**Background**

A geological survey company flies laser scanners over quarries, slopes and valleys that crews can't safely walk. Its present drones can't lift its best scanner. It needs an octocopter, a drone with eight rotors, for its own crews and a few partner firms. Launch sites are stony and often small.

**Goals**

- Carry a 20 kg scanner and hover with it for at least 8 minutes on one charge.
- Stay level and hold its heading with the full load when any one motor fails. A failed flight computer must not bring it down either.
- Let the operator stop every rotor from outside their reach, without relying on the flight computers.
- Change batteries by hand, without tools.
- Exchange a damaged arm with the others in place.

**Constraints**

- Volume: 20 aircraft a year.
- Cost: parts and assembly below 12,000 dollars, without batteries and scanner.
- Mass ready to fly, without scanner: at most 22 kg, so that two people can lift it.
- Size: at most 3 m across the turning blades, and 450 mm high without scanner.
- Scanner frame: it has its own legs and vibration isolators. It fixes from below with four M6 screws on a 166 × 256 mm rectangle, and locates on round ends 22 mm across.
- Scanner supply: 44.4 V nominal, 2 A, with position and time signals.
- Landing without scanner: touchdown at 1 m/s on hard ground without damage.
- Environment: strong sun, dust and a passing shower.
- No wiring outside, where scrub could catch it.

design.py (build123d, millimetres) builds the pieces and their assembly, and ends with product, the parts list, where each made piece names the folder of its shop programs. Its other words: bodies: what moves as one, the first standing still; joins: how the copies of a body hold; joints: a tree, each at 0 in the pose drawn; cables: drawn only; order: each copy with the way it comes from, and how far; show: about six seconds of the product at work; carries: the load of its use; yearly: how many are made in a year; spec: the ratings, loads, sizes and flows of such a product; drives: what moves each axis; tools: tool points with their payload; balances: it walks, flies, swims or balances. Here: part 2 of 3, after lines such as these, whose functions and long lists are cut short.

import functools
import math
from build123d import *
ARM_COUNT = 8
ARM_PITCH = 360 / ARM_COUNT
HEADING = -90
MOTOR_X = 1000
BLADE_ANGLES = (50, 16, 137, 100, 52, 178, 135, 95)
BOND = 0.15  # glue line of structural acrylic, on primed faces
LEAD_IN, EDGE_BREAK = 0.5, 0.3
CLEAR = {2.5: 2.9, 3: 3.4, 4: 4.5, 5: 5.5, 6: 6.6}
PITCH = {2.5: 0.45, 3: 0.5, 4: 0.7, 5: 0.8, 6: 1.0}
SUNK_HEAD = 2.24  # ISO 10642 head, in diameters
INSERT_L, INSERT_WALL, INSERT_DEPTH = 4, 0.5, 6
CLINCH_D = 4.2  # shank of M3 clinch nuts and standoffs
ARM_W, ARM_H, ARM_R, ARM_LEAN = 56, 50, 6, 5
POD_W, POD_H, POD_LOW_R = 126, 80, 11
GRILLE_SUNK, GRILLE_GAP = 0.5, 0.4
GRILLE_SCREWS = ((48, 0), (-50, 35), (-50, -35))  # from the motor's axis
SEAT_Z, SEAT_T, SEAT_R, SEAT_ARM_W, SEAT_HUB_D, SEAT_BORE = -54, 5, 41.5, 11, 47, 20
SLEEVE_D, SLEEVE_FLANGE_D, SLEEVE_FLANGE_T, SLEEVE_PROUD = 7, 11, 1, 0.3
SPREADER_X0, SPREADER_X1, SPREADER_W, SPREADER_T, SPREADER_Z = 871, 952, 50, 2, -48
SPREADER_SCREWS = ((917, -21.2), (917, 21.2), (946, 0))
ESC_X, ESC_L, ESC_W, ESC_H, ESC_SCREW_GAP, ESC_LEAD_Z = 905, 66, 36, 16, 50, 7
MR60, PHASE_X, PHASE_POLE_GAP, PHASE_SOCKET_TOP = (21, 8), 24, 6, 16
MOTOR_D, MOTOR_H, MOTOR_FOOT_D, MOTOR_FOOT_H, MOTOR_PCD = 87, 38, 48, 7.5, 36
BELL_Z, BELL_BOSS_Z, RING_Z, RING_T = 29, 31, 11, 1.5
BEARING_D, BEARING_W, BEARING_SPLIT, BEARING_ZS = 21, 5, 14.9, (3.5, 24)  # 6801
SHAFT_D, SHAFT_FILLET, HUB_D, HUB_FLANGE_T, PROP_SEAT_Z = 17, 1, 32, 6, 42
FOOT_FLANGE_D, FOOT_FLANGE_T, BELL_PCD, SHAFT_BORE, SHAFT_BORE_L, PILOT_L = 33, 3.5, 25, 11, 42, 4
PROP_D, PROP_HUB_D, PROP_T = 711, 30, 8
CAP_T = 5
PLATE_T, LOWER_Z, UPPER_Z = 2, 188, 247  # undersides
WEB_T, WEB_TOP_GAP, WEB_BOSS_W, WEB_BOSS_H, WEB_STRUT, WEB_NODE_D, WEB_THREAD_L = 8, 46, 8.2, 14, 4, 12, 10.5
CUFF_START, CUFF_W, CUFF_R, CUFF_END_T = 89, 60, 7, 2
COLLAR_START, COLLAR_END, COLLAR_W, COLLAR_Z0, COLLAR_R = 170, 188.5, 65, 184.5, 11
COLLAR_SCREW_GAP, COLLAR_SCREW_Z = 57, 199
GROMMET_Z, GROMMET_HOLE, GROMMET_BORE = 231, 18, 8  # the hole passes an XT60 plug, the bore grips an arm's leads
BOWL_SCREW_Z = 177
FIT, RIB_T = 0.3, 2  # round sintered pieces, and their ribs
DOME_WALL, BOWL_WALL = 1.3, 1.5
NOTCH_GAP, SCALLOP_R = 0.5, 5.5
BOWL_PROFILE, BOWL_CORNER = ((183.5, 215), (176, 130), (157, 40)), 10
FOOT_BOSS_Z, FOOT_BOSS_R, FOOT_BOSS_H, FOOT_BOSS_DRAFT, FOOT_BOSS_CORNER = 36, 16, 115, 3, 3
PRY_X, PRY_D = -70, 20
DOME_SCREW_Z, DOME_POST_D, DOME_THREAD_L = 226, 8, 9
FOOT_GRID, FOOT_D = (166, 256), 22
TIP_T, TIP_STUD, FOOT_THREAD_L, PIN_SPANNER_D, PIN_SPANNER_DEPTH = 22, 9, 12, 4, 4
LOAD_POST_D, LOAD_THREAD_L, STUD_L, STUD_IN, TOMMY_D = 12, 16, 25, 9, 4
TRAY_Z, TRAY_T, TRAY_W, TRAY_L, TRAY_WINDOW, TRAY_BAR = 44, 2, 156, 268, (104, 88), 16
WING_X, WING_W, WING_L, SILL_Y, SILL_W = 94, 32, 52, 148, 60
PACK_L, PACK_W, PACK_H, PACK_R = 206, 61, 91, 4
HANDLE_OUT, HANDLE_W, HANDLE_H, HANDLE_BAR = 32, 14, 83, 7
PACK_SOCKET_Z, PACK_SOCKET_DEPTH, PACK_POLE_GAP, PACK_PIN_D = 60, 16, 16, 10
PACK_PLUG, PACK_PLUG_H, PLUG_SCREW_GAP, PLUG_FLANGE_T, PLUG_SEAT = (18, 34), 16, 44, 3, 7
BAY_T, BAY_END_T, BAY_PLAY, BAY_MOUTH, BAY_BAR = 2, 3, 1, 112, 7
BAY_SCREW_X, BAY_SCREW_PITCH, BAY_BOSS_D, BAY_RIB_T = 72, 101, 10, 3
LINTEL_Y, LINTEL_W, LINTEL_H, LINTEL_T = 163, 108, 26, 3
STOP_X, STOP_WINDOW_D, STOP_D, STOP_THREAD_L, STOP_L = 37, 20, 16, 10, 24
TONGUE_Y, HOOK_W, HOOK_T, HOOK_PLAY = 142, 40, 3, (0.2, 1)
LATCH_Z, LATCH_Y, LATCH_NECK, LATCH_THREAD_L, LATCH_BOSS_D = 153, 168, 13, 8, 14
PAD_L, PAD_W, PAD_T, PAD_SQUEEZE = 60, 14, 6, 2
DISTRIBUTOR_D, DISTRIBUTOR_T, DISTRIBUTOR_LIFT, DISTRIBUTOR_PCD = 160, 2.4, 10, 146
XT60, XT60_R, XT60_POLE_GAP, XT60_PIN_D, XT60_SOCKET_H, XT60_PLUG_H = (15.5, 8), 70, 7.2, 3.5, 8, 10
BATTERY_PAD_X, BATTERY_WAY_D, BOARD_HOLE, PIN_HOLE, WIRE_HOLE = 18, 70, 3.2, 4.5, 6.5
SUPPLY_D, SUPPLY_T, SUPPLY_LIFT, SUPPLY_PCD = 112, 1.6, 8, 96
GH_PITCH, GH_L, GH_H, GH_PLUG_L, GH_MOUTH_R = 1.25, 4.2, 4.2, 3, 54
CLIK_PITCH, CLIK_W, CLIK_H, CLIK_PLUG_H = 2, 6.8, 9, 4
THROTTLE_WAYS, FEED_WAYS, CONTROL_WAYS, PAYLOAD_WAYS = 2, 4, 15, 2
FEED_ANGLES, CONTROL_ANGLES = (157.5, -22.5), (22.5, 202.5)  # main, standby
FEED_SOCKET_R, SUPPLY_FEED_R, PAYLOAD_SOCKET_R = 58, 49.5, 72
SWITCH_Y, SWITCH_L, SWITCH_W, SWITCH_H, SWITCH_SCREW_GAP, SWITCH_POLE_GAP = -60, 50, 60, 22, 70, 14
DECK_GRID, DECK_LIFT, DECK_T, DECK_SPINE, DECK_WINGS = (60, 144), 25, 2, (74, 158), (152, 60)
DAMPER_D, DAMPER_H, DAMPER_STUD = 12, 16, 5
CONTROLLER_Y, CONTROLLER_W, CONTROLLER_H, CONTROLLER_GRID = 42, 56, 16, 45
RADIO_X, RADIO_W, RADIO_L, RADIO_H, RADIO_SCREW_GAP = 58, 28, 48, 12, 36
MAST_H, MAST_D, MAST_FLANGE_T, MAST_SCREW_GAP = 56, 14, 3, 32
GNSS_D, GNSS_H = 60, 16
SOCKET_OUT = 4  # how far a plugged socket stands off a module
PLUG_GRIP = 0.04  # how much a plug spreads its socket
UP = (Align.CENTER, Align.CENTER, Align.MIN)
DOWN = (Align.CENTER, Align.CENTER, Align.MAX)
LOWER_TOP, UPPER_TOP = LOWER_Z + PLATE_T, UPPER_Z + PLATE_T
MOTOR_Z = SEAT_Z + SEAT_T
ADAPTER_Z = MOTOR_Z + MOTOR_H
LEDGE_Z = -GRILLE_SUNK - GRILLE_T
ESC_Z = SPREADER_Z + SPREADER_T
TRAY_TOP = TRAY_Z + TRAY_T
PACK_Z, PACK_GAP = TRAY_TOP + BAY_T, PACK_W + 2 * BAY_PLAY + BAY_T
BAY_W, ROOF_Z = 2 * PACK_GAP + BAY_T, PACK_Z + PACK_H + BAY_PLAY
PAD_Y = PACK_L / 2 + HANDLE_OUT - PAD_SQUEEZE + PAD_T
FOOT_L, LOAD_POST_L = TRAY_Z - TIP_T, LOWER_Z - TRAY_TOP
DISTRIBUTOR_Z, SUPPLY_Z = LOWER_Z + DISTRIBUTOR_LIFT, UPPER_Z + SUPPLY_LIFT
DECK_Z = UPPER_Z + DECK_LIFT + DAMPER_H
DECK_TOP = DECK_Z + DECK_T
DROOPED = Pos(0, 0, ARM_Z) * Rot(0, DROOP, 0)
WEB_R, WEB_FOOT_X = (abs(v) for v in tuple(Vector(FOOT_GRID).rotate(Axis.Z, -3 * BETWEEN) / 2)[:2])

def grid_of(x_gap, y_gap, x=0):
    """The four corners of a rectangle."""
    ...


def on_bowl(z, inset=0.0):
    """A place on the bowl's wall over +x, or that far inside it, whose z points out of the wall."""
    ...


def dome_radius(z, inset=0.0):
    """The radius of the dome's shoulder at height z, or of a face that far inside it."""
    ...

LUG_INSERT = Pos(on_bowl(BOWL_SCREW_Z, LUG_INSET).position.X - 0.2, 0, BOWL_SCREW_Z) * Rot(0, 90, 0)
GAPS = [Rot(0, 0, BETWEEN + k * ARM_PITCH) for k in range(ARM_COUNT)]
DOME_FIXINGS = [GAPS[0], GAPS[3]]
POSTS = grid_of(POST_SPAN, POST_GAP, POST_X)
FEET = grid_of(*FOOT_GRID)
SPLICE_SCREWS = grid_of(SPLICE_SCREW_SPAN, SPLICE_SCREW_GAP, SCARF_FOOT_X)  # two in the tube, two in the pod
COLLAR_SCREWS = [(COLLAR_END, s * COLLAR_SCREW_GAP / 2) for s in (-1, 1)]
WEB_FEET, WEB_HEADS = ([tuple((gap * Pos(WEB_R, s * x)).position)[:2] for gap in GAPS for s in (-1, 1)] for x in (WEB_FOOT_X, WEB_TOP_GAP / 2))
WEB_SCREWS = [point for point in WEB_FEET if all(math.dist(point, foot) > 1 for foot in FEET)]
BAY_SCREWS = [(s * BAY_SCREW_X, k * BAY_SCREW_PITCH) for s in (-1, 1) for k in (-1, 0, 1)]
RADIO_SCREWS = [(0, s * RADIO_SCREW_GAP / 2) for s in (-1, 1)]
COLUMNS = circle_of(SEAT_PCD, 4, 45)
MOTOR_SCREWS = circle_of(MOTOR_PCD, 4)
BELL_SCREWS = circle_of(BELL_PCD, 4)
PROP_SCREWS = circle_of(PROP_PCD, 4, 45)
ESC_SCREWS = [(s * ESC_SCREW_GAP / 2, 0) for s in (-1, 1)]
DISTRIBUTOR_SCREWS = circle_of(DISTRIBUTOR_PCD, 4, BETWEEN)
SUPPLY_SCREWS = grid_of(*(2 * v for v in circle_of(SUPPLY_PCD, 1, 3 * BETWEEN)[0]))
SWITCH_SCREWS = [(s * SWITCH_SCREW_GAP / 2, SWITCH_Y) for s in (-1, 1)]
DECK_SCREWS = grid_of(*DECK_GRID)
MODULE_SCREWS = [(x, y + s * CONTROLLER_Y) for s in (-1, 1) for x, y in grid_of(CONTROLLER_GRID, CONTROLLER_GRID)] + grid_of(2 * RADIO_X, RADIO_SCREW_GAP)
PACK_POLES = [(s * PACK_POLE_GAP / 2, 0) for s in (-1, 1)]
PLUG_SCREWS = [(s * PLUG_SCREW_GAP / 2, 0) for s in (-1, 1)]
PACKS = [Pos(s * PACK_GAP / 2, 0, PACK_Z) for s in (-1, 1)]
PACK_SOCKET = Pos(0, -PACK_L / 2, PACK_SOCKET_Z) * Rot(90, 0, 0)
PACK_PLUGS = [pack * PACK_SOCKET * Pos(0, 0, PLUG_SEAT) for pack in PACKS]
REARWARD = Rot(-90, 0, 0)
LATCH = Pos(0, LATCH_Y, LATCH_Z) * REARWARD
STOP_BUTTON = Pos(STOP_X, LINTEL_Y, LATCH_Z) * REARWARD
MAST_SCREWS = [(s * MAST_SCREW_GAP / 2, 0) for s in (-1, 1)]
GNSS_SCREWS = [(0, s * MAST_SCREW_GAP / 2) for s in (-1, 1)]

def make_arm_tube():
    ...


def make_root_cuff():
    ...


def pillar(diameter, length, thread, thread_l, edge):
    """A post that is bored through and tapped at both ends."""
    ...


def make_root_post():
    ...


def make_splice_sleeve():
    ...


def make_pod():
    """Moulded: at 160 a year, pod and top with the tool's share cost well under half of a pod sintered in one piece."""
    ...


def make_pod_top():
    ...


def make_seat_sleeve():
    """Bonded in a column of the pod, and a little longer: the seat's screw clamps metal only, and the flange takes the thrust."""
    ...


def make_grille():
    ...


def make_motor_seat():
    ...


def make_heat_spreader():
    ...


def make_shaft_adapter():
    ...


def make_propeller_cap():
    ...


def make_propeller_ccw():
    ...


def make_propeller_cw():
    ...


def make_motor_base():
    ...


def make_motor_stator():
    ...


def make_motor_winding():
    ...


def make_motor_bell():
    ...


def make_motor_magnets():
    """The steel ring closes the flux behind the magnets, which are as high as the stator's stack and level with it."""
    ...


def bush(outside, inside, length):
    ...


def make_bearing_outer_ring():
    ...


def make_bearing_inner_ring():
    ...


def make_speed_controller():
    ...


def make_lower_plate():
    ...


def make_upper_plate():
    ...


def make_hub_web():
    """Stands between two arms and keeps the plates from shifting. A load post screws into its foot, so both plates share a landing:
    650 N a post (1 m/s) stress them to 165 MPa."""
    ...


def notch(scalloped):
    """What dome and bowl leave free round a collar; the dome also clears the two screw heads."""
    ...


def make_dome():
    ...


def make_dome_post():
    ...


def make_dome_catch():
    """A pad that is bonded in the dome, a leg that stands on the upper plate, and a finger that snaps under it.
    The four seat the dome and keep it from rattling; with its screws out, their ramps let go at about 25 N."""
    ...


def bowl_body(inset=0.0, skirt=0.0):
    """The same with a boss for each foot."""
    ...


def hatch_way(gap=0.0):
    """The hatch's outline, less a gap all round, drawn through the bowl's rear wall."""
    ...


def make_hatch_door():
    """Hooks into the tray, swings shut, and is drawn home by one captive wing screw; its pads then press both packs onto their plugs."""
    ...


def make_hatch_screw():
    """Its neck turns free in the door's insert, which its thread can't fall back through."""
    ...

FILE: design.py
def make_bowl():
    """The cover of the packs; screwed to the eight cuffs, it also braces the feet sideways."""
    with BuildPart() as bowl:
        add(bowl_body())
        add(bowl_body(BOWL_WALL, 1), mode=Mode.SUBTRACT)
        with PolarLocations(0, ARM_COUNT):
            add(notch(False), mode=Mode.SUBTRACT)
            with Locations(Plane.YZ.offset(COLLAR_START) * Pos(0, BOWL_SCREW_Z)):
                Cylinder(CLEAR[3] / 2, COLLAR_END - COLLAR_START, align=UP, mode=Mode.SUBTRACT)
        with Locations(*[(x, y, FOOT_BOSS_Z) for x, y in FEET]):
            Hole(FOOT_D / 2 + NOTCH_GAP, 2 * BOWL_WALL)
        # way for the payload's plug
        with Locations((-WING_X, 0, TRAY_Z)):
            Hole(FOOT_D / 2 + NOTCH_GAP, TRAY_Z - FOOT_BOSS_Z)
        # finger notch for pulling the dome up
        with Locations(Plane.XZ.offset(-COLLAR_END) * Pos(PRY_X, BOWL_PROFILE[0][1])):
            Hole(PRY_D / 2, COLLAR_END - SILL_Y)
        add(hatch_way(), mode=Mode.SUBTRACT)
    return bowl.part


def make_load_post():
    with BuildPart() as post:
        add(pillar(LOAD_POST_D, LOAD_POST_L, 5, LOAD_THREAD_L, LEAD_IN))
        with Locations((0, 0, LOAD_POST_L / 2)):
            Cylinder(TOMMY_D / 2, LOAD_POST_D, rotation=(90, 0, 0), mode=Mode.SUBTRACT)
    return post.part


def make_foot():
    """Clamps the tray to its post for good. Its lower end, clear of the bowl, is the payload's face: M6, with the outside as pilot."""
    with BuildPart() as foot:
        Cylinder(FOOT_D / 2, FOOT_L, align=UP)
        chamfer(foot.edges().filter_by(GeomType.CIRCLE), LEAD_IN)
        Hole(5 / 2)
        Cylinder(6 / 2, FOOT_THREAD_L, align=UP, mode=Mode.SUBTRACT)
        # for a pin spanner, inside the bowl
        with PolarLocations(FOOT_D / 2, 2), Locations(Pos(0, 0, FOOT_L - PIN_SPANNER_D) * Rot(0, 90, 0)):
            Hole(PIN_SPANNER_D / 2, PIN_SPANNER_DEPTH)
    return foot.part


def make_foot_tip():
    """A rubber buffer of 65 N/mm: the four take a touchdown at 1 m/s in 9 mm."""
    with BuildPart() as tip:
        Cylinder(FOOT_D / 2, TIP_T, align=UP)
        fillet(tip.edges().sort_by(Axis.Z)[0], 1.5)
        with Locations((0, 0, TIP_T)):
            Cylinder(6 / 2, TIP_STUD, align=UP)
    return tip.part


def make_battery_tray():
    with BuildPart() as tray:
        with BuildSketch() as floor:
            Rectangle(TRAY_W, TRAY_L)
            with Locations(*FEET):
                Circle(FOOT_D / 2)
            Rectangle(2 * WING_X + WING_W, WING_L)
            Rectangle(SILL_W, SILL_Y, align=(Align.CENTER, Align.MIN))
            fillet(floor.vertices().filter_by(lambda v: abs(v.X) < FOOT_GRID[0] / 2 or abs(v.Y) < WING_L), 6)
            with GridLocations(0, TRAY_WINDOW[1] + TRAY_BAR, 1, 2):
                RectangleRounded(*TRAY_WINDOW, 12, mode=Mode.SUBTRACT)
            # slot for the door's hook
            with Locations((0, TONGUE_Y + HOOK_PLAY[0])):
                RectangleRounded(HOOK_W + 2, HOOK_T + sum(HOOK_PLAY), 0.5, align=(Align.CENTER, Align.MAX), mode=Mode.SUBTRACT)
        extrude(amount=TRAY_T)
        with Locations(*FEET):
            Hole(CLEAR[5] / 2)
        with Locations(*BAY_SCREWS, *[(WING_X + x, y) for x, y in RADIO_SCREWS]):
            Hole(CLEAR[3] / 2)
        with Locations((-WING_X, 0)):
            Hole(STOP_D / 2 + 0.1)
    return tray.part


def braced_window(length, height):
    """A window with a cross of bars in it."""
    with BuildSketch() as window:
        RectangleRounded(length, height, BAY_BAR / 2)
        for s in (-1, 1):
            Rectangle(length + height, BAY_BAR, rotation=s * math.degrees(math.atan2(height, length)), mode=Mode.SUBTRACT)
    return window.sketch


def make_battery_bay():
    """Two tunnels that guide the packs and hold them sideways and down; the end wall carries their plugs, the lintel the door's screw and the stop button."""
    middle, top, end = (PACK_Z + ROOF_Z) / 2, ROOF_Z + BAY_T, -PACK_L / 2 - BAY_END_T
    panel, height = BAY_SCREW_PITCH - BAY_BOSS_D, ROOF_Z - PACK_Z
    ahead, behind = (Align.CENTER, Align.MIN, Align.MIN), (Align.CENTER, Align.MAX, Align.MIN)
    with BuildPart() as bay:
        with Locations((0, end, TRAY_TOP)):
            Box(BAY_W, BAY_MOUTH - end, top - TRAY_TOP, align=ahead)
        with BuildSketch(Plane.XZ.offset(-BAY_MOUTH)), Locations((0, middle)), GridLocations(PACK_GAP, 0, 2, 1):
            RectangleRounded(PACK_W + 2 * BAY_PLAY, height, PACK_R)
        extrude(amount=BAY_MOUTH + PACK_L / 2, mode=Mode.SUBTRACT)
        chamfer([edge for wire in bay.faces().sort_by(Axis.Y)[-1].inner_wires() for edge in wire.edges()], LEAD_IN)
        # windows in walls, roof, floor and end wall
        with BuildSketch(Plane.YZ), Locations((0, middle)), GridLocations(BAY_SCREW_PITCH, 0, 2, 1):
            add(braced_window(panel, height - 2 * BAY_BAR))
        extrude(amount=BAY_W, both=True, mode=Mode.SUBTRACT)
        with BuildSketch(), GridLocations(PACK_GAP, BAY_SCREW_PITCH, 2, 2):
            RectangleRounded(PACK_W - 2 * BAY_BAR, panel, 2 * BAY_BAR)
        extrude(amount=top, mode=Mode.SUBTRACT)
        with BuildSketch(Plane.XZ.offset(PACK_L / 2)), Locations((0, PACK_Z + PACK_SOCKET_Z / 2 - BAY_BAR / 2)), GridLocations(PACK_GAP, 0, 2, 1):
            RectangleRounded(PACK_W - 2 * BAY_BAR, PACK_SOCKET_Z - 4 * BAY_BAR, BAY_BAR)
        extrude(amount=BAY_END_T, mode=Mode.SUBTRACT)
        # a rib and a boss for each screw from the tray
        for x, y in BAY_SCREWS:
            wall = math.copysign(BAY_W / 2 - BAY_T / 2, x)
            with BuildSketch(Plane.XZ.offset(-y)):
                Polygon((wall, TRAY_TOP), (x, TRAY_TOP), (x, top), (wall, top), align=None)
            extrude(amount=BAY_RIB_T / 2, both=True)
            with Locations(((x + wall) / 2, y, TRAY_TOP)):
                Box(abs(x - wall), BAY_BOSS_D, INSERT_DEPTH + BAY_T, align=UP)
        with Locations(*[(x, y, TRAY_TOP) for x, y in BAY_SCREWS]):
            Cylinder(BAY_BOSS_D / 2, INSERT_DEPTH + BAY_T, align=UP)
            Cylinder(3 / 2 + INSERT_WALL, INSERT_DEPTH, align=UP, mode=Mode.SUBTRACT)
        # seats of the plugs
        with Locations(*PACK_PLUGS):
            Box(PLUG_SCREW_GAP + BAY_BOSS_D, PACK_PLUG[0], PLUG_SEAT - BAY_END_T, align=DOWN)
            Box(PACK_POLE_GAP + PACK_PIN_D + 4, PACK_PIN_D + 4, PLUG_SEAT, align=DOWN, mode=Mode.SUBTRACT)
            with Locations(*PLUG_SCREWS):
                Hole(3 / 2 + INSERT_WALL, PLUG_SEAT)
        # lintel, on a shelf with three ribs
        with Locations((0, LINTEL_Y, ROOF_Z)):
            Box(LINTEL_W, LINTEL_T, LINTEL_H, align=behind)
            Box(2 * STOP_X - STOP_WINDOW_D - 2 * BAY_BAR, LINTEL_Y - BAY_MOUTH, BAY_T, align=behind)
        for x in (RIB_T / 2 - LINTEL_W / 2, 0, LINTEL_W / 2 - RIB_T / 2):
            with BuildSketch(Plane.YZ.offset(x)):
                Polygon((BAY_MOUTH - BAY_BAR * 2, top), (BAY_MOUTH, top), (BAY_MOUTH, ROOF_Z), (LINTEL_Y, ROOF_Z), (LINTEL_Y, ROOF_Z + LINTEL_H * (0.5 if x else 1)), align=None)
            extrude(amount=RIB_T / 2, both=True)
        with Locations(LATCH):
            Cylinder(LATCH_BOSS_D / 2, LATCH_THREAD_L + 5, align=DOWN)
            Hole(5 / 2 + INSERT_WALL, LATCH_THREAD_L + 2)
        with Locations(STOP_BUTTON):
            Hole(STOP_D / 2 + BOND, LINTEL_T)
    return bay.part


def make_battery_pad():
    with BuildPart() as pad:
        with BuildSketch():
            RectangleRounded(PAD_W, PAD_L, 3)
        extrude(amount=PAD_T)
    return pad.part


def make_battery_pack():
    """The socket floats a millimetre in the case, and lies off its middle, so that the pack goes home one way up only."""
    with BuildPart() as pack:
        Box(PACK_W, PACK_L, PACK_H, align=UP)
        fillet(pack.edges().filter_by(Axis.Y), PACK_R)
        chamfer(pack.faces().sort_by(Axis.Y)[0].edges(), PACK_R / 2)
        with BuildSketch(Plane.YZ), Locations((PACK_L / 2, PACK_H / 2)):
            RectangleRounded(2 * HANDLE_OUT, HANDLE_H, HANDLE_BAR + 3)
            RectangleRounded(2 * (HANDLE_OUT - HANDLE_BAR), HANDLE_H - 2 * HANDLE_BAR, 3, mode=Mode.SUBTRACT)
        extrude(amount=HANDLE_W / 2, both=True)
        with Locations(PACK_SOCKET), Locations(*PACK_POLES):
            CounterSinkHole(PACK_PIN_D / 2, PACK_PIN_D / 2 + 2, PACK_SOCKET_DEPTH, 90)
    return pack.part


# ---------------------------------------------------------------- electrics


def keyed(length, width):
    """A plug's outline, bevelled at one end so that it fits one way only."""
    with BuildSketch() as outline:
        Rectangle(width, length)
        chamfer(outline.vertices().group_by(Axis.Y)[0], width / 3)
    return outline.sketch


def make_battery_plug():
    with BuildPart() as plug:
        with BuildSketch():
            RectangleRounded(PLUG_SCREW_GAP + 8, PACK_PLUG[0], 4)
        extrude(amount=PLUG_FLANGE_T)
        Box(PACK_PLUG[1], PACK_PLUG[0], PACK_PLUG_H, align=UP)
        with Locations(*PACK_POLES):
            Hole(PACK_PIN_D / 2)
        with Locations(*PLUG_SCREWS):
            Hole(CLEAR[3] / 2)
    return plug.part


def make_battery_contact():
    with BuildPart() as contact:
        with Locations((0, 0, PACK_PLUG_H)):
            Cylinder((PACK_PIN_D + PLUG_GRIP) / 2, PACK_PLUG_H + PLUG_SEAT + PACK_SOCKET_DEPTH - 1, align=DOWN)
        chamfer(contact.edges().sort_by(Axis.Z)[0], LEAD_IN)
    return contact.part


def bullet_plug(size, pole_gap, poles):
    with BuildPart() as plug:
        extrude(keyed(*size), XT60_PLUG_H)
        with GridLocations(0, pole_gap, 1, poles):
            Cylinder((XT60_PIN_D + PLUG_GRIP) / 2, XT60_SOCKET_H - 1, align=DOWN)
    return plug.part


def make_arm_plug():
    return bullet_plug(XT60, XT60_POLE_GAP, 2)


def make_phase_plug():
    return bullet_plug(MR60, PHASE_POLE_GAP, 3)


def make_arm_socket():
    with BuildPart() as socket:
        extrude(keyed(*XT60), XT60_SOCKET_H)
        with GridLocations(0, XT60_POLE_GAP, 1, 2):
            Cylinder(PIN_HOLE / 2 - 0.1, DISTRIBUTOR_T + 1, align=DOWN)
        with Locations((0, 0, XT60_SOCKET_H)), GridLocations(0, XT60_POLE_GAP, 1, 2):
            Hole(XT60_PIN_D / 2, XT60_SOCKET_H - 0.5)
    return socket.part


def signal_socket(ways):
    """A side-entry JST GH socket; its mouth is at x = 0."""
    width = GH_PITCH * (ways - 1) + 4.5
    with BuildPart() as socket:
        Box(GH_L, width, GH_H, align=(Align.MAX, Align.CENTER, Align.MIN))
        with Locations((0, 0, 0.8)):
            Box(GH_L - 1, width - 2, GH_H - 1.4, align=(Align.MAX, Align.CENTER, Align.MIN), mode=Mode.SUBTRACT)
    return socket.part


def signal_plug(ways):
    with BuildPart() as plug:
        with Locations((1 - GH_L, 0, 0.8)):
            Box(GH_L - 1 + GH_PLUG_L, GH_PITCH * (ways - 1) + 2.5 + PLUG_GRIP, GH_H - 1.4, align=(Align.MIN, Align.CENTER, Align.MIN))
        with Locations((0.5, 0, GH_H - 0.6)):
            Box(2, 2, 0.8, align=(Align.MIN, Align.CENTER, Align.MIN))
    return plug.part


def power_socket(ways):
    """An upright Molex CLIK-Mate 2.0 socket."""
    width = CLIK_PITCH * (ways + 2)
    with BuildPart() as socket:
        Box(CLIK_W, width, CLIK_H, align=UP)
        with Locations((0, 0, CLIK_H)):
            Box(CLIK_W - 2, width - 2, CLIK_H - 2, align=DOWN, mode=Mode.SUBTRACT)
    return socket.part


def power_plug(ways):
    with BuildPart() as plug:
        with Locations((0, 0, 2)):
            Box(CLIK_W - 2, CLIK_PITCH * (ways + 1) + PLUG_GRIP, CLIK_H - 2 + CLIK_PLUG_H, align=UP)
        with Locations((CLIK_W / 2 - 1, 0, CLIK_H + 0.5)):
            Box(2, 3, CLIK_PLUG_H - 1, align=UP)
    return plug.part


def round_board(diameter, thickness, screws):
    with BuildPart() as board:
        Cylinder(diameter / 2, thickness, align=UP)
        with Locations(*screws):
            Hole(BOARD_HOLE / 2)
    return board.part


def make_distributor_board():
    with BuildPart() as board:
        add(round_board(DISTRIBUTOR_D, DISTRIBUTOR_T, DISTRIBUTOR_SCREWS))
        with PolarLocations(XT60_R, ARM_COUNT), GridLocations(0, XT60_POLE_GAP, 1, 2):
            Hole(PIN_HOLE / 2)
        with GridLocations(2 * BATTERY_PAD_X, 0, 2, 1):
            Hole(WIRE_HOLE / 2)
    return board.part


def make_supply_board():
    return round_board(SUPPLY_D, SUPPLY_T, SUPPLY_SCREWS)


def make_main_switch():
    """Plus and minus both pass through it, side by side."""
    with BuildPart() as switch:
        with BuildSketch():
            RectangleRounded(SWITCH_W, SWITCH_L, 3)
        extrude(amount=-SWITCH_H)
        with BuildSketch():
            SlotCenterToCenter(SWITCH_SCREW_GAP, 9)
        extrude(amount=-2)
        with Locations(Plane.XZ * Pos(0, -SWITCH_H + 7)), GridLocations(SWITCH_POLE_GAP, 0, 2, 1):
            Cylinder(5.5, SWITCH_L + 2 * SOCKET_OUT)
        with Locations((SWITCH_W / 2, 0, -SWITCH_H + 7)), GridLocations(0, SWITCH_L / 2, 1, 2):
            Box(2 * SOCKET_OUT, 9, GH_H)
        with GridLocations(SWITCH_SCREW_GAP, 0, 2, 1):
            Hole(CLEAR[3] / 2)
    return switch.part


def make_payload_socket():
    with BuildPart() as socket:
        Cylinder(STOP_D / 2, STOP_THREAD_L, align=DOWN)
        Cylinder(STOP_D / 2 - 1, STOP_L - 5, align=DOWN)
        Cylinder(STOP_D / 2 + 1.5, 2, align=UP)
        Cylinder(STOP_D / 2, 11, align=UP)
        with Locations((0, 0, 11)):
            Hole(STOP_D / 2 - 2, 8)
    return socket.part


def make_stop_button():
    with BuildPart() as button:
        Cylinder(STOP_D / 2, STOP_THREAD_L, align=DOWN)
        Cylinder(STOP_D / 2 - 1, STOP_L - 5, align=DOWN)
        Cylinder(STOP_D / 2 + 1.5, 2, align=UP)
        Cylinder(STOP_D / 2 - 1, 8, align=UP)
        fillet(button.edges().sort_by(Axis.Z)[-1], 1.5)
        with GridLocations(4, 0, 2, 1):
            Box(2.8, 0.6, STOP_L, align=DOWN)
    return button.part


def make_stop_button_nut():
    with BuildPart() as nut:
        with BuildSketch():
            RegularPolygon(19 / 2, 6, major_radius=False)
            Circle(STOP_D / 2, mode=Mode.SUBTRACT)
        extrude(amount=3)
    return nut.part


def make_avionics_deck():
    with BuildPart() as deck:
        with BuildSketch() as cross:
            Rectangle(*DECK_SPINE)
            Rectangle(*DECK_WINGS)
            fillet(cross.vertices(), 6)
            with GridLocations(0, 2 * CONTROLLER_Y, 1, 2):
                Circle(CONTROLLER_GRID / 2 - 4, mode=Mode.SUBTRACT)
        extrude(amount=DECK_T)
        with Locations(*DECK_SCREWS, *MODULE_SCREWS, *MAST_SCREWS):
            Hole(CLEAR[3] / 2)
    return deck.part


def make_damper():
    """Under the deck's 0.23 kg the four swing at 19 Hz upright and 10 Hz sideways, and pass a fifth of a laden hover's 49 Hz."""
    with BuildPart() as damper:
        Cylinder(DAMPER_D / 2, DAMPER_H, align=UP)
        Cylinder(3 / 2, DAMPER_STUD, align=DOWN)
        with Locations((0, 0, DAMPER_H)):
            Hole(3 / 2, DAMPER_STUD)
    return damper.part


def module(width, length, height, screws, sockets):
    """A cased module with tapped holes below; sockets are (x, y, size in x, size in y) of its plugged ports."""
    with BuildPart() as case:
        with BuildSketch():
            RectangleRounded(width, length, 5)
        extrude(amount=height)
        chamfer(case.faces().sort_by(Axis.Z)[-1].edges(), 1.5)
        for x, y, size_x, size_y in sockets:
            with Locations((x, y, height / 2)):
                Box(size_x, size_y, GH_H)
        with Locations(*screws):
            Hole(3 / 2, 6)
    return case.part


def make_flight_controller():
    edge, out = CONTROLLER_W / 2, 2 * SOCKET_OUT
    ports = ((edge, 8, out, 20), (edge, -6, out, 7), (-edge, -6, out, 7), (-edge, 8, out, 7), (0, edge, 9, out))
    return module(CONTROLLER_W, CONTROLLER_W, CONTROLLER_H, grid_of(CONTROLLER_GRID, CONTROLLER_GRID), ports)


def radio(aerial_h):
    with BuildPart() as unit:
        add(module(RADIO_W, RADIO_L, RADIO_H, RADIO_SCREWS, [(0, s * RADIO_L / 2, 8, 2 * SOCKET_OUT) for s in (-1, 1)]))
        with Locations((RADIO_W / 4, 0, RADIO_H)):
            Cylinder(3, aerial_h, align=UP)
        fillet(unit.edges().sort_by(Axis.Z)[-1], 2)
    return unit.part


def make_control_receiver():
    return radio(30)


def make_telemetry_radio():
    return radio(50)


def make_stop_receiver():
    return radio(50)


def make_aerial_mast():
    with BuildPart() as mast:
        Cylinder(MAST_D / 2, MAST_H, align=UP)
        with BuildSketch():
            SlotCenterToCenter(MAST_SCREW_GAP, MAST_D + 2)
        extrude(amount=INSERT_DEPTH)
        with BuildSketch(Plane.XY.offset(MAST_H)):
            SlotCenterToCenter(MAST_SCREW_GAP, MAST_D + 2, rotation=90)
        extrude(amount=-MAST_FLANGE_T)
        Hole(MAST_D / 2 - 2)
        with Locations(*MAST_SCREWS):
            Hole(3 / 2 + INSERT_WALL)
        with Locations(*GNSS_SCREWS):
            Hole(CLEAR[3] / 2)
    return mast.part


def make_satellite_receiver():
    with BuildPart() as puck:
        Cylinder(GNSS_D / 2, GNSS_H, align=UP)
        fillet(puck.edges().sort_by(Axis.Z)[-1], 6)
        with Locations((0, 0, 5)):
            Box(9, GNSS_D + 2 * SOCKET_OUT, GH_H)
        with Locations(*GNSS_SCREWS):
            Hole(3 / 2, 7)
    return puck.part


# ---------------------------------------------------------------- standard parts

KEY = {2.5: 2, 3: 2.5, 4: 3, 5: 4, 6: 5}
SMALL_KEY = {2.5: 1.5, 3: 2, 4: 2.5, 5: 3, 6: 4}
CAP_HEAD = {3: 5.5, 4: 7, 5: 8.5, 6: 10}


def screw(kind, d, length):
    """A socket screw with a cap, button or sunk head."""
    r, tip = d / 2, 0.12 * d
    top = {"cap": d, "button": 0.55 * d, "sunk": 0}[kind]
    with BuildPart() as part:
        with BuildSketch(Plane.XZ):
            with BuildLine():
                if kind == "cap":
                    head_r = CAP_HEAD[d] / 2
                    head = Polyline((r, 0), (head_r, 0), (head_r, 0.9 * d), (head_r - 0.1 * d, top), (0, top))
                elif kind == "button":
                    head_r = 5.25 if d == 6 else 0.95 * d
                    head = Polyline((r, 0), (head_r, 0), (head_r, 0.08 * d))
                    ThreePointArc((head_r, 0.08 * d), (0.75 * head_r, 0.37 * d), (0.4 * d, top))
                    Line((0.4 * d, top), (0, top))
                else:
                    head = Polyline((r, r - SUNK_HEAD * r), (SUNK_HEAD * r, 0), (0, 0))
                Polyline((0, top), (0, -length), (r - tip, -length), (r, tip - length), head.vertices().sort_by_distance((r, -d, 0))[0])
            make_face()
        revolve(axis=Axis.Z)
        with BuildSketch(Plane.XY.offset(top)):
            RegularPolygon((KEY if kind == "cap" else SMALL_KEY)[d] / 2, 6, major_radius=False)
        extrude(amount=-0.4 * d, mode=Mode.SUBTRACT)
    return part.part


def tapping_screw(d, length):
    """A pan-head screw that forms its own thread."""
    r, head_r, top = d / 2, 0.95 * d, 0.83 * d
    with BuildPart() as part:
        with BuildSketch(Plane.XZ):
            Polygon((0, -length), (0.1 * d, -length), (r, 0.8 * d - length), (r, 0), (head_r, 0), (head_r, 0.58 * top), (0.65 * head_r, top), (0, top), align=None)
        revolve(axis=Axis.Z)
        with Locations((0, 0, top)), PolarLocations(0, 2, 0, 180):
            Box(d, 0.2 * d, 0.5 * top, align=DOWN, mode=Mode.SUBTRACT)
    return part.part


def make_post_stud():
    with BuildPart() as stud:
        Cylinder(5 / 2, STUD_L, align=DOWN)
    return stud.part


def insert(d, length=INSERT_L):
    with BuildPart() as part:
        Cylinder(d / 2 + INSERT_WALL, length, align=DOWN)
        Hole(d / 2)
    return part.part


def make_clinch_nut():
    with BuildPart() as nut:
        Cylinder(6.3 / 2, 1.5, align=UP)
        Cylinder(CLINCH_D / 2, 0.9, align=DOWN)
        Hole(3 / 2)
    return nut.part


def make_grommet():
    lip = 1.5
    with BuildPart() as grommet:
        Cylinder(GROMMET_HOLE / 2, CUFF_END_T, align=UP)
        with Locations((0, 0, -lip), (0, 0, CUFF_END_T)):
            Cylinder(GROMMET_HOLE / 2 + lip, lip, align=UP)
        Hole(GROMMET_BORE / 2)
    return grommet.part


# ---------------------------------------------------------------- places

FLIP = Rot(180, 0, 0)
OUTWARD = Rot(0, 90, 0)
SPOKES = [Rot(0, 0, HEADING - k * ARM_PITCH) for k in range(ARM_COUNT)]
ARMS = [spoke * DROOPED for spoke in SPOKES]
AXLES = [arm * Pos(MOTOR_X, 0, 0) for arm in ARMS]
MOTORS = [axle * Pos(0, 0, MOTOR_Z) for axle in AXLES]
ROTORS = [axle * Rot(0, 0, BLADE_ANGLES[k] - HEADING + k * ARM_PITCH) for k, axle in enumerate(AXLES)]
ESCS = [arm * Pos(ESC_X, 0, ESC_Z) for arm in ARMS]
PHASE_PLUGS = [esc * Pos(PHASE_X, 0, PHASE_SOCKET_TOP) for esc in ESCS]
CATCHES = [GAPS[k] for k in (1, 2, 5, 6)]
WEB_UPRIGHT = Pos(WEB_R - WEB_T / 2, 0, LOWER_TOP) * Plane.YZ.location
XT60S = [spoke * Pos(XT60_R, 0, DISTRIBUTOR_Z + DISTRIBUTOR_T) for spoke in SPOKES]
SUPPLY_EDGE = Pos(GH_MOUTH_R, 0, SUPPLY_Z + SUPPLY_T)
THROTTLES = [spoke * SUPPLY_EDGE for spoke in SPOKES]
FEEDS = [Rot(0, 0, angle) * Pos(r, 0, z) for r, z in ((FEED_SOCKET_R, DISTRIBUTOR_Z + DISTRIBUTOR_T), (SUPPLY_FEED_R, SUPPLY_Z + SUPPLY_T)) for angle in FEED_ANGLES]
PAYLOAD_FEED = Rot(0, 0, FEED_ANGLES[0]) * Pos(PAYLOAD_SOCKET_R, 0, DISTRIBUTOR_Z + DISTRIBUTOR_T)
PAYLOAD_SOCKET = Pos(-WING_X, 0, TRAY_Z) * FLIP
STOP_RECEIVER = Pos(WING_X, 0, TRAY_TOP)
CONTROLS = [Rot(0, 0, angle) * SUPPLY_EDGE for angle in CONTROL_ANGLES]
SIDES = [Rot(0, 0, angle) * Pos(0, 0, DECK_TOP) for angle in (0, 180)]
MAIN_SWITCH = Pos(0, SWITCH_Y, LOWER_Z)
BOWL_SCREW_R = on_bowl(BOWL_SCREW_Z + 2.85).position.X


def each(frames, points, z, turn=Location()):
    """Places at the points, at height z, in each of the frames."""
    return [frame * Pos(x, y, z) * turn for frame in frames for x, y in points]


HUB = [Location()]
CENTRE = [(0, 0)]

if __name__ == "__main__":
    tube, cuff, root_post, splice = make_arm_tube(), make_root_cuff(), make_root_post(), make_splice_sleeve()
    pod, pod_top, seat_sleeve, grille, web, dome_post = make_pod(), make_pod_top(), make_seat_sleeve(), make_grille(), make_hub_web(), make_dome_post()
    seat, spreader, esc, adapter, cap = make_motor_seat(), make_heat_spreader(), make_speed_controller(), make_shaft_adapter(), make_propeller_cap()
    base, stator, winding, bell, magnets = make_motor_base(), make_motor_stator(), make_motor_winding(), make_motor_bell(), make_motor_magnets()
    outer_ring, inner_ring, ccw, cw = make_bearing_outer_ring(), make_bearing_inner_ring(), make_propeller_ccw(), make_propeller_cw()
    catch, load_post, foot, tip, grommet = make_dome_catch(), make_load_post(), make_foot(), make_foot_tip(), make_grommet()
    pack, pad, pack_plug, pack_contact = make_battery_pack(), make_battery_pad(), make_battery_plug(), make_battery_contact()
    arm_socket, arm_plug, phase_plug = make_arm_socket(), make_arm_plug(), make_phase_plug()
    damper, controller, clinch_nut, m3_insert, grille_insert = make_damper(), make_flight_controller(), make_clinch_nut(), insert(3), insert(2.5)
    sockets = {ways: signal_socket(ways) for ways in (THROTTLE_WAYS, CONTROL_WAYS)}
    plugs = {ways: signal_plug(ways) for ways in sockets}
    standoffs = {lift: bush(CLINCH_D, 3, lift) for lift in (DISTRIBUTOR_LIFT, SUPPLY_LIFT, DECK_LIFT)}
    root_screw, seat_screw, motor_screw, bell_screw = screw("button", 5, 10), screw("button", 4, 35), screw("cap", 4, 10), screw("cap", 3, 10)
    prop_screw, grille_screw, m3_screw, m3_long_screw = screw("sunk", 3, 18), screw("sunk", 2.5, 6), screw("button", 3, 6), screw("button", 3, 8)
    stud, dome_screw, dome_post_screw = make_post_stud(), screw("button", 4, 8), screw("button", 4, 14)
    splice_screw, collar_screw = tapping_screw(3.5, 13), tapping_screw(2.2, 6.5)
    feed_socket, feed_plug, panel_nut = power_socket(FEED_WAYS), power_plug(FEED_WAYS), make_stop_button_nut()

    assembly = Compound(children=[
        Pos(0, 0, LOWER_Z) * make_lower_plate(),  # Lower plate-1
        Pos(0, 0, UPPER_Z) * make_upper_plate(),  # Upper plate-1
        *[gap * WEB_UPRIGHT * web for gap in GAPS],  # Hub web

        *[place * root_screw for place in each(HUB, WEB_HEADS, UPPER_TOP)],  # Upper web screw
        *[place * root_screw for place in each(HUB, WEB_SCREWS, LOWER_Z, FLIP)],  # Lower web screw
        Location() * make_dome(),  # Dome-1
        *[place * dome_post for place in each(DOME_FIXINGS, [(WEB_R + WEB_T / 2, 0)], DOME_SCREW_Z, OUTWARD)],  # Dome post
        *[place * dome_post_screw for place in each(DOME_FIXINGS, [(WEB_R - WEB_T / 2, 0)], DOME_SCREW_Z, OUTWARD * FLIP)],  # Dome post screw
        *[place * dome_screw for place in each(DOME_FIXINGS, [(dome_radius(DOME_SCREW_Z - 3.8), 0)], DOME_SCREW_Z, OUTWARD)],  # Dome screw
        *[place * catch for place in CATCHES],  # Dome catch
        Location() * make_bowl(),  # Bowl-1
        Location() * make_hatch_door(),  # Hatch door-1
        LATCH * Pos(0, 0, LATCH_NECK) * insert(5),  # Hatch insert-1
        LATCH * insert(5, LATCH_THREAD_L),  # Lintel insert-1
        LATCH * Pos(0, 0, LATCH_NECK) * make_hatch_screw(),  # Hatch screw-1
        *[place * pad for place in each(PACKS, [(0, PAD_Y)], PACK_H / 2, REARWARD * FLIP)],  # Battery pad
        ARMS[0] * tube,  # Heading arm-1
        *[arm * tube for arm in ARMS[1:]],  # Arm
        *[spoke * cuff for spoke in SPOKES],  # Root cuff
        *[place * root_post for place in each(SPOKES, POSTS, LOWER_TOP)],  # Root post
        *[place * root_screw for place in each(SPOKES, POSTS, UPPER_TOP)],  # Upper root screw
        *[place * root_screw for place in each(SPOKES, POSTS, LOWER_Z, FLIP)],  # Lower root screw
        *[place * grommet for place in each(SPOKES, [(CUFF_START, 0)], GROMMET_Z, OUTWARD)],  # Arm grommet
        *[place * collar_screw for place in each(SPOKES, COLLAR_SCREWS, COLLAR_SCREW_Z, OUTWARD)],  # Collar screw
        *[spoke * LUG_INSERT * m3_insert for spoke in SPOKES],  # Bowl insert
        *[place * m3_screw for place in each(SPOKES, [(BOWL_SCREW_R, 0)], BOWL_SCREW_Z, OUTWARD)],  # Bowl screw
        *[arm * splice for arm in ARMS],  # Splice sleeve
        *[place * splice_screw for place in each(ARMS, SPLICE_SCREWS, -ARM_H, FLIP)],  # Splice screw
        *[arm * pod for arm in ARMS],  # Pod
        *[arm * pod_top for arm in ARMS],  # Pod top
        *[place * seat_sleeve for place in each(AXLES, COLUMNS, -POD_H)],  # Seat sleeve
        *[place * grille for place in each(AXLES, CENTRE, -GRILLE_SUNK)],  # Grille
        *[place * grille_insert for place in each(AXLES, GRILLE_SCREWS, LEDGE_Z)],  # Grille insert
        *[place * grille_screw for place in each(AXLES, GRILLE_SCREWS, -GRILLE_SUNK)],  # Grille screw
        *[place * spreader for place in each(ESCS, CENTRE, -SPREADER_T)],  # Heat spreader
        *[place * esc for place in ESCS],  # Speed controller
        *[place * phase_plug for place in PHASE_PLUGS],  # Phase plug
        *[place * m3_screw for place in each(ESCS, ESC_SCREWS, -SPREADER_T, FLIP)],  # Controller screw
        *[place * m3_insert for place in each(ARMS, SPREADER_SCREWS, SPREADER_Z)],  # Spreader insert
        *[place * m3_screw for place in each(ARMS, SPREADER_SCREWS, ESC_Z)],  # Spreader screw
        *[place * seat for place in each(AXLES, CENTRE, SEAT_Z)],  # Motor seat
        *[place * seat_screw for place in each(AXLES, COLUMNS, -POD_H - SLEEVE_FLANGE_T, FLIP)],  # Seat screw
        *[place * motor_screw for place in each(AXLES, MOTOR_SCREWS, SEAT_Z, FLIP)],  # Motor screw
        *[motor * base for motor in MOTORS],  # Motor base
        *[motor * stator for motor in MOTORS],  # Motor stator
        *[motor * winding for motor in MOTORS],  # Motor winding
        *[motor * Pos(0, 0, z) * outer_ring for motor in MOTORS for z in BEARING_ZS],  # Bearing outer ring
        *[motor * Pos(0, 0, z) * inner_ring for motor in MOTORS for z in BEARING_ZS],  # Bearing inner ring
        *[place * bell for place in each(ROTORS, CENTRE, MOTOR_Z)],  # Motor bell
        *[place * magnets for place in each(ROTORS, CENTRE, MOTOR_Z)],  # Motor magnets
        *[place * adapter for place in each(ROTORS, CENTRE, ADAPTER_Z)],  # Shaft adapter
        *[place * bell_screw for place in each(ROTORS, BELL_SCREWS, ADAPTER_Z + FOOT_FLANGE_T)],  # Adapter screw
        *[place * ccw for place in each(ROTORS[0::2], CENTRE, PROP_SEAT_Z)],  # Propeller CCW
        *[place * cw for place in each(ROTORS[1::2], CENTRE, PROP_SEAT_Z)],  # Propeller CW
        *[place * cap for place in each(ROTORS, CENTRE, PROP_SEAT_Z + PROP_T)],  # Propeller cap
        *[place * prop_screw for place in each(ROTORS, PROP_SCREWS, PROP_SEAT_Z + PROP_T + CAP_T)],  # Propeller screw
        *[place * load_post for place in each(HUB, FEET, TRAY_TOP)],  # Load post
        *[place * stud for z in (LOWER_TOP + STUD_IN, TRAY_Z - STUD_IN + STUD_L) for place in each(HUB, FEET, z)],  # Post stud
        Pos(0, 0, TRAY_Z) * make_battery_tray(),  # Battery tray-1
        Location() * make_battery_bay(),  # Battery bay-1
        *[place * m3_insert for place in each(HUB, BAY_SCREWS, TRAY_TOP, FLIP)],  # Bay insert
        *[place * m3_screw for place in each(HUB, BAY_SCREWS, TRAY_Z, FLIP)],  # Bay screw
        *[place * foot for place in each(HUB, FEET, TIP_T)],  # Foot
        *[place * tip for place in each(HUB, FEET, 0)],  # Foot tip
        *[place * pack for place in PACKS],  # Battery pack
        *[place * pack_plug for place in PACK_PLUGS],  # Battery plug
        *[place * pack_contact for place in each(PACK_PLUGS, PACK_POLES, 0)],  # Battery contact
        *[place * m3_insert for place in each(PACK_PLUGS, PLUG_SCREWS, 0)],  # Plug insert
        *[place * m3_long_screw for place in each(PACK_PLUGS, PLUG_SCREWS, PLUG_FLANGE_T)],  # Plug screw
        STOP_BUTTON * make_stop_button(),  # Stop button-1
        STOP_BUTTON * Pos(0, 0, -LINTEL_T) * FLIP * panel_nut,  # Stop button nut-1
        STOP_RECEIVER * make_stop_receiver(),  # Stop receiver-1
        *[place * m3_screw for place in each([STOP_RECEIVER], RADIO_SCREWS, -TRAY_T, FLIP)],  # Receiver screw
        PAYLOAD_SOCKET * make_payload_socket(),  # Payload socket-1
        PAYLOAD_SOCKET * Pos(0, 0, -TRAY_T) * FLIP * panel_nut,  # Payload socket nut-1
        PAYLOAD_FEED * power_socket(PAYLOAD_WAYS),  # Payload feed socket-1
        PAYLOAD_FEED * power_plug(PAYLOAD_WAYS),  # Payload feed plug-1
        MAIN_SWITCH * make_main_switch(),  # Main switch-1
        *[place * clinch_nut for place in each(HUB, SWITCH_SCREWS, LOWER_TOP)],  # Clinch nut
        *[place * m3_screw for place in each(HUB, SWITCH_SCREWS, LOWER_Z - 2, FLIP)],  # Main switch screw
        Pos(0, 0, DISTRIBUTOR_Z) * make_distributor_board(),  # Distributor board-1
        *[place * standoffs[DISTRIBUTOR_LIFT] for place in each(HUB, DISTRIBUTOR_SCREWS, LOWER_Z)],  # Distributor standoff
        *[place * m3_long_screw for place in each(HUB, DISTRIBUTOR_SCREWS, DISTRIBUTOR_Z + DISTRIBUTOR_T)],  # Distributor screw
        *[place * arm_socket for place in XT60S],  # Arm socket
        *[place * Pos(0, 0, XT60_SOCKET_H) * arm_plug for place in XT60S],  # Arm plug
        Pos(0, 0, SUPPLY_Z) * make_supply_board(),  # Supply board-1
        *[place * standoffs[SUPPLY_LIFT] for place in each(HUB, SUPPLY_SCREWS, UPPER_Z)],  # Supply standoff
        *[place * m3_screw for place in each(HUB, SUPPLY_SCREWS, SUPPLY_Z + SUPPLY_T)],  # Supply screw
        *[place * sockets[THROTTLE_WAYS] for place in THROTTLES],  # Throttle socket
        *[place * plugs[THROTTLE_WAYS] for place in THROTTLES],  # Throttle plug
        *[place * feed_socket for place in FEEDS],  # Feed socket
        *[place * feed_plug for place in FEEDS],  # Feed plug
        *[place * sockets[CONTROL_WAYS] for place in CONTROLS],  # Control socket
        *[place * plugs[CONTROL_WAYS] for place in CONTROLS],  # Control plug
        *[place * standoffs[DECK_LIFT] for place in each(HUB, DECK_SCREWS, UPPER_Z)],  # Deck standoff
        *[place * damper for place in each(HUB, DECK_SCREWS, UPPER_Z + DECK_LIFT)],  # Damper
        Pos(0, 0, DECK_Z) * make_avionics_deck(),  # Avionics deck-1
        *[place * m3_screw for place in each(HUB, DECK_SCREWS, DECK_TOP)],  # Deck screw
        *[side * Pos(0, CONTROLLER_Y, 0) * controller for side in SIDES],  # Flight controller
        SIDES[0] * Pos(RADIO_X, 0, 0) * make_control_receiver(),  # Control receiver-1
        SIDES[1] * Pos(RADIO_X, 0, 0) * make_telemetry_radio(),  # Telemetry radio-1
        *[place * m3_screw for place in each(HUB, MODULE_SCREWS + MAST_SCREWS, DECK_Z, FLIP)],  # Module screw
        Pos(0, 0, DECK_TOP) * make_aerial_mast(),  # Aerial mast-1
        *[place * m3_insert for place in each(HUB, MAST_SCREWS, DECK_TOP, FLIP)],  # Mast insert
        Pos(0, 0, DECK_TOP + MAST_H) * make_satellite_receiver(),  # Satellite receiver-1
        *[place * m3_long_screw for place in each(HUB, GNSS_SCREWS, DECK_TOP + MAST_H - MAST_FLANGE_T, FLIP)],  # Aerial screw
    ])


# ---------------------------------------------------------------- product


def spot(place, *point):
    return [round(v, 3) for v in (place * Pos(*point)).position]


def way(place, *direction):
    return [round(v, 6) for v in (place * Pos(*direction)).position - place.position]


def copies(name, count, k=0):
    """The k-th set of count copies of a piece."""
    return [f"{name}-{k * count + n + 1}" for n in range(count)]


def one(name, k):
    return f"{name}-{k + 1}"


def arm_name(k):
    return f"Arm-{k}" if k else "Heading arm-1"


def propeller_name(k):
    return one("Propeller CW" if k % 2 else "Propeller CCW", k // 2)


def tapped(d, points, z0, z1, male=False):
    return [{"male": male, "d": d, "pitch": PITCH[d], "from": [x, y, z0], "to": [x, y, z1]} for x, y in points]


def made(folder, material, finish, **more):
    return {"folder": folder, "material": material, "finish": finish, **more}


def bought(name, finish, grams, material="ABS", **more):
    return {"bought": name, "finish": finish, "material": material, "grams": grams, **more}


GREEN, DARK, BLACK, ANODISED = "#55b83c paint", "#3f4042 paint", "#1c1c1e plastic", "#1e1e20 anodised"
ALUMINIUM, HARD_ALUMINIUM = "aluminium 6061-T6", "aluminium 7075-T6"
MOTOR = "brushless outrunner motor 8114, N42SH, 120 rpm/V, for 12 cells, 1700 W"
BATTERY_PLUG = "two-pole panel battery plug, 10 mm contacts, 80 V 180 A, 400 A peak"
BLACK_STEEL, BRIGHT = {"finish": "blackened steel"}, {"finish": "stainless steel"}
PANEL_THREAD = [{"male": True, "d": STOP_D, "pitch": 1, "from": [0, 0, 0], "to": [0, 0, -STOP_THREAD_L]}]

pieces = {
    "Lower plate": made("lower_plate", HARD_ALUMINIUM, ANODISED),
    "Upper plate": made("upper_plate", HARD_ALUMINIUM, ANODISED),
    "Hub web": made("hub_web", ALUMINIUM, "aluminium"),
    "Dome post": made("dome_post", ALUMINIUM, "aluminium"),
    "Dome": made("dome", "ASA", GREEN),
    "Dome catch": made("dome_catch", "PA12", BLACK),
    "Bowl": made("bowl", "ASA", "#343436 plastic"),
    "Hatch door": made("hatch_door", "PA12", "#343436 plastic"),
    "Heading arm": made("arm_tube", "aluminium 6063-T6", GREEN),
    "Arm": made("arm_tube", "aluminium 6063-T6", DARK),
    "Root cuff": made("root_cuff", "PA12", BLACK),
    "Root post": made("root_post", ALUMINIUM, "aluminium"),
    "Splice sleeve": made("splice_sleeve", "PA12", BLACK),
    "Pod": made("pod", "PC-ABS", GREEN),
    "Pod top": made("pod_top", "PA12", GREEN),
    "Seat sleeve": made("seat_sleeve", ALUMINIUM, "aluminium"),
    "Grille": made("grille", "PA12", "#4a4a4c plastic"),
    "Heat spreader": made("heat_spreader", ALUMINIUM, "aluminium"),
    "Motor seat": made("motor_seat", ALUMINIUM, "aluminium"),
    "Shaft adapter": made("shaft_adapter", HARD_ALUMINIUM, ANODISED),
    "Propeller cap": made("propeller_cap", ALUMINIUM, ANODISED),
    "Load post": made("load_post", ALUMINIUM, "aluminium"),
    "Battery tray": made("battery_tray", ALUMINIUM, "aluminium"),
    "Battery bay": made("battery_bay", "PA12", BLACK),
    "Battery pad": made("battery_pad", "foam", "black foam"),
    "Foot": made("foot", ALUMINIUM, ANODISED),
    "Foot tip": bought("rubber buffer 22 x 22 with M6 stud, 65 N/mm", "black rubber", 16, "rubber", threads=tapped(6, CENTRE, TIP_T, TIP_T + TIP_STUD, True)),
    "Avionics deck": made("avionics_deck", "phenolic laminate", BLACK),
    "Aerial mast": made("aerial_mast", "PA12", BLACK),
    "Distributor board": made("distributor_board", "FR4", "black plastic"),
    "Supply board": made("supply_board", "FR4", "green plastic"),
    "Motor base": bought(MOTOR, ANODISED, 55, ALUMINIUM, threads=tapped(4, MOTOR_SCREWS, 0, MOTOR_FOOT_H)),
    "Motor stator": bought(MOTOR, "steel", 109, "electrical steel M270-35A"),
    "Motor winding": bought(MOTOR, "copper", 72, "copper"),
    "Bearing outer ring": bought(MOTOR, "steel", 4, "bearing steel 100Cr6"),
    "Bearing inner ring": bought(MOTOR, "steel", 2, "bearing steel 100Cr6"),
    "Motor bell": bought(MOTOR, ANODISED, 55, ALUMINIUM, threads=tapped(3, BELL_SCREWS, MOTOR_H, BELL_BOSS_Z)),
    "Motor magnets": bought(MOTOR, "nickel", 63, "mild steel S235"),
    "Propeller CCW": bought("carbon propeller 28 x 9.2 inch, counter-clockwise", "#4c4c4e plastic", 85, "PA6-GF30"),
    "Propeller CW": bought("carbon propeller 28 x 9.2 inch, clockwise", "#4c4c4e plastic", 85, "PA6-GF30"),
    "Speed controller": bought("sensorless speed controller 75 V 60 A, with bus capacitors and opto-isolated input, coated", ANODISED, 68, ALUMINIUM, threads=tapped(3, ESC_SCREWS, 0, 6)),
    "Battery pack": bought("hard-cased lithium-polymer battery pack 6S 22.2 V 22 Ah 25C with handle, protection and thermistor", "#2b4f9e plastic", 2600),
    "Battery plug": bought(BATTERY_PLUG, BLACK, 10, "PA6"),
    "Battery contact": bought(BATTERY_PLUG, "brass", 14, "brass C360"),
    "Hatch screw": bought("captive wing screw M5", "blackened steel", 12, "stainless steel 304", threads=tapped(5, CENTRE, -LATCH_NECK, -LATCH_NECK - LATCH_THREAD_L, True)),
    "Main switch": bought("solid-state main switch 75 V 350 A with precharge, fuse, two enable loops and a fused auxiliary output", "#b02020 paint", 120, ALUMINIUM),
    "Stop button": bought("latching push switch 16 mm, 60 V 2 A", "red plastic", 9, threads=PANEL_THREAD),
    "Stop receiver": bought("radio stop receiver 433 MHz with relay output, 12 to 75 V 1 W", "yellow plastic", 26, threads=tapped(3, RADIO_SCREWS, 0, 6)),
    "Payload socket": bought("keyed eight-pole panel socket M16, 125 V 5 A", "nickel", 16, "PA6", threads=PANEL_THREAD),
    **{f"{name} nut": bought("panel nut M16x1", "nickel", 2, "brass C360", threads=[{"male": False, "d": STOP_D, "pitch": 1, "from": [0, 0, 0], "to": [0, 0, 3]}])
       for name in ("Stop button", "Payload socket")},
    "Arm socket": bought("XT60 board socket", "yellow plastic", 3.5, "PA6"),
    "Arm plug": bought("XT60 plug", "yellow plastic", 3.5, "PA6"),
    "Phase plug": bought("MR60 three-pole plug", "yellow plastic", 5, "PA6"),
    **{f"{name} {part}": bought(f"JST GH {ways}-way {part}", "white plastic", 0.1 * ways, "PA6")
       for name, ways in (("Throttle", THROTTLE_WAYS), ("Control", CONTROL_WAYS)) for part in ("socket", "plug")},
    **{f"{name} {part}": bought(f"Molex CLIK-Mate 2.0 {ways}-way {part}, 250 V 3 A", "white plastic", 0.2 * ways, "PA6")
       for name, ways in (("Feed", FEED_WAYS), ("Payload feed", PAYLOAD_WAYS)) for part in ("socket", "plug")},
    "Flight controller": bought("flight controller 5 V 2.5 W with gyros, accelerometers and barometer", "#d06a1a plastic", 45, threads=tapped(3, grid_of(CONTROLLER_GRID, CONTROLLER_GRID), 0, 6)),
    "Control receiver": bought("control receiver 2.4 GHz 5 V 0.5 W", BLACK, 16, threads=tapped(3, RADIO_SCREWS, 0, 6)),
    "Telemetry radio": bought("telemetry radio 868 MHz 5 V 2 W", "grey plastic", 24, threads=tapped(3, RADIO_SCREWS, 0, 6)),
    "Satellite receiver": bought("satellite receiver with compass 5 V 1 W", "white plastic", 40, threads=tapped(3, GNSS_SCREWS, 0, 7)),
    "Damper": bought("silicone gel mount 12 x 16, 0.85 N/mm, M3 stud and M3 hole", "blue rubber", 3, "silicone", threads=tapped(3, CENTRE, 0, -DAMPER_STUD, True) + tapped(3, CENTRE, DAMPER_H, DAMPER_H - DAMPER_STUD)),
    "Arm grommet": bought("slit cable grommet 8 for an 18 hole", "black rubber", 1.4, "rubber"),
    # every machine screw and stud but the hatch's has a locking patch against the rotors' shaking
    **{f"{side} {name} screw": {"bought": "ISO7380 M5x10", **BLACK_STEEL} for side in ("Upper", "Lower") for name in ("root", "web")},
    "Dome screw": {"bought": "ISO7380 M4x8", **BLACK_STEEL},
    "Dome post screw": {"bought": "ISO7380 M4x14"},
    "Splice screw": {"bought": "TAPPING 3.5x13", **BLACK_STEEL},
    "Collar screw": {"bought": "TAPPING 2.2x6.5", **BRIGHT},
    "Bowl screw": {"bought": "ISO7380 M3x6", **BRIGHT},
    "Seat screw": {"bought": "ISO7380 M4x35"},
    "Motor screw": {"bought": "ISO4762 M4x10"},
    "Adapter screw": {"bought": "ISO4762 M3x10", **BLACK_STEEL},
    "Propeller screw": {"bought": "ISO10642 M3x18", **BLACK_STEEL},
    "Grille screw": {"bought": "ISO10642 M2.5x6", **BLACK_STEEL},
    "Post stud": {"bought": f"ROD M5x{STUD_L}"},
    **{f"{name} screw": {"bought": "ISO7380 M3x6"} for name in ("Bay", "Receiver", "Controller", "Spreader", "Main switch", "Supply", "Deck", "Module")},
    **{f"{name} screw": {"bought": "ISO7380 M3x8"} for name in ("Distributor", "Aerial", "Plug")},
    **{f"{name} insert": {"bought": f"INSERT M{d}x{INSERT_L}"} for name, d in (("Bowl", 3), ("Bay", 3), ("Plug", 3), ("Hatch", 5), ("Spreader", 3), ("Mast", 3), ("Grille", 2.5))},
    "Lintel insert": {"bought": f"INSERT M5x{LATCH_THREAD_L}"},
    **{f"{name} standoff": {"bought": f"STANDOFF M3x{lift}"} for name, lift in (("Distributor", DISTRIBUTOR_LIFT), ("Supply", SUPPLY_LIFT), ("Deck", DECK_LIFT))},
    "Clinch nut": {"bought": "CLINCH M3"},
}

EIGHT = range(ARM_COUNT)
bodies = {"frame": ["Lower plate-1"]} | {
    f"rotor {k + 1}": [one("Motor bell", k), one("Motor magnets", k), *copies("Bearing inner ring", 2, k), one("Shaft adapter", k), *copies("Adapter screw", 4, k),
                       propeller_name(k), one("Propeller cap", k), *copies("Propeller screw", 4, k)] for k in EIGHT}

DISTRIBUTOR_SOCKETS = copies("Arm socket", ARM_COUNT) + copies("Feed socket", 2) + ["Payload feed socket-1"]
SUPPLY_SOCKETS = copies("Throttle socket", ARM_COUNT) + copies("Control socket", 2) + copies("Feed socket", 2, 1)

joins = [
    *[[arm_name(k), one(name, k), "glue"] for k in EIGHT for name in ("Root cuff", "Splice sleeve", "Pod", "Pod top")],
    *[[one(a, k), one(b, k), "glue"] for k in EIGHT for a, b in (("Splice sleeve", "Pod"), ("Splice sleeve", "Pod top"), ("Pod top", "Pod"))],
    *[[part, one("Pod", k), "glue"] for k in EIGHT for part in copies("Seat sleeve", 4, k)],
    *[[post, part, "glue"] for k in EIGHT for post in copies("Root post", 4, k) for part in (one("Root cuff", k), arm_name(k))],
    ["Hatch insert-1", "Hatch door-1", "press"],
    *[[part, "Battery bay-1", "press"] for part in ["Lintel insert-1", *copies("Bay insert", len(BAY_SCREWS)), *copies("Plug insert", 4)]],
    *[[one("Bowl insert", k), one("Root cuff", k), "press"] for k in EIGHT],
    *[[part, one("Pod top", k), "press"] for k in EIGHT for part in copies("Grille insert", 3, k)],
    *[[part, one("Pod", k), "press"] for k in EIGHT for part in copies("Spreader insert", 3, k)],
    *[[part, "Aerial mast-1", "press"] for part in copies("Mast insert", 2)],
    *[[part, "Lower plate-1", "press"] for part in copies("Distributor standoff", 4) + copies("Clinch nut", 2)],
    *[[part, "Upper plate-1", "press"] for part in copies("Supply standoff", 4) + copies("Deck standoff", 4)],
    *[[part, "Dome-1", "glue"] for part in copies("Dome catch", 4)],
    *[[part, "Upper plate-1", "snap"] for part in copies("Dome catch", 4)],
    *[[part, "Hatch door-1", "glue"] for part in copies("Battery pad", 2)],
    *[[contact, one(name, k), "press"] for k in range(2) for contact in copies("Battery contact", 2, k) for name in ("Battery plug", "Battery pack")],
    *[[part, "Distributor board-1", "solder"] for part in DISTRIBUTOR_SOCKETS],
    *[[part, "Supply board-1", "solder"] for part in SUPPLY_SOCKETS],
    *[[one("Phase plug", k), one("Speed controller", k), "press"] for k in EIGHT],
    *[[one(f"{name} plug", k), one(f"{name} socket", k), "press"] for name, count in (("Arm", ARM_COUNT), ("Throttle", ARM_COUNT), ("Feed", 4), ("Payload feed", 1), ("Control", 2)) for k in range(count)],
]


def put(parts, direction, travel, place=Location()):
    return {"put": [parts] if isinstance(parts, str) else parts, "from": way(place, *direction), "travel": travel}


def put_along(parts, moves, place=Location()):
    return {"put": [parts] if isinstance(parts, str) else parts, "path": [way(place, *move) for move in moves]}


ABOVE, BELOW, OUT, IN, FRONT, REAR = (0, 0, 1), (0, 0, -1), (1, 0, 0), (-1, 0, 0), (0, -1, 0), (0, 1, 0)
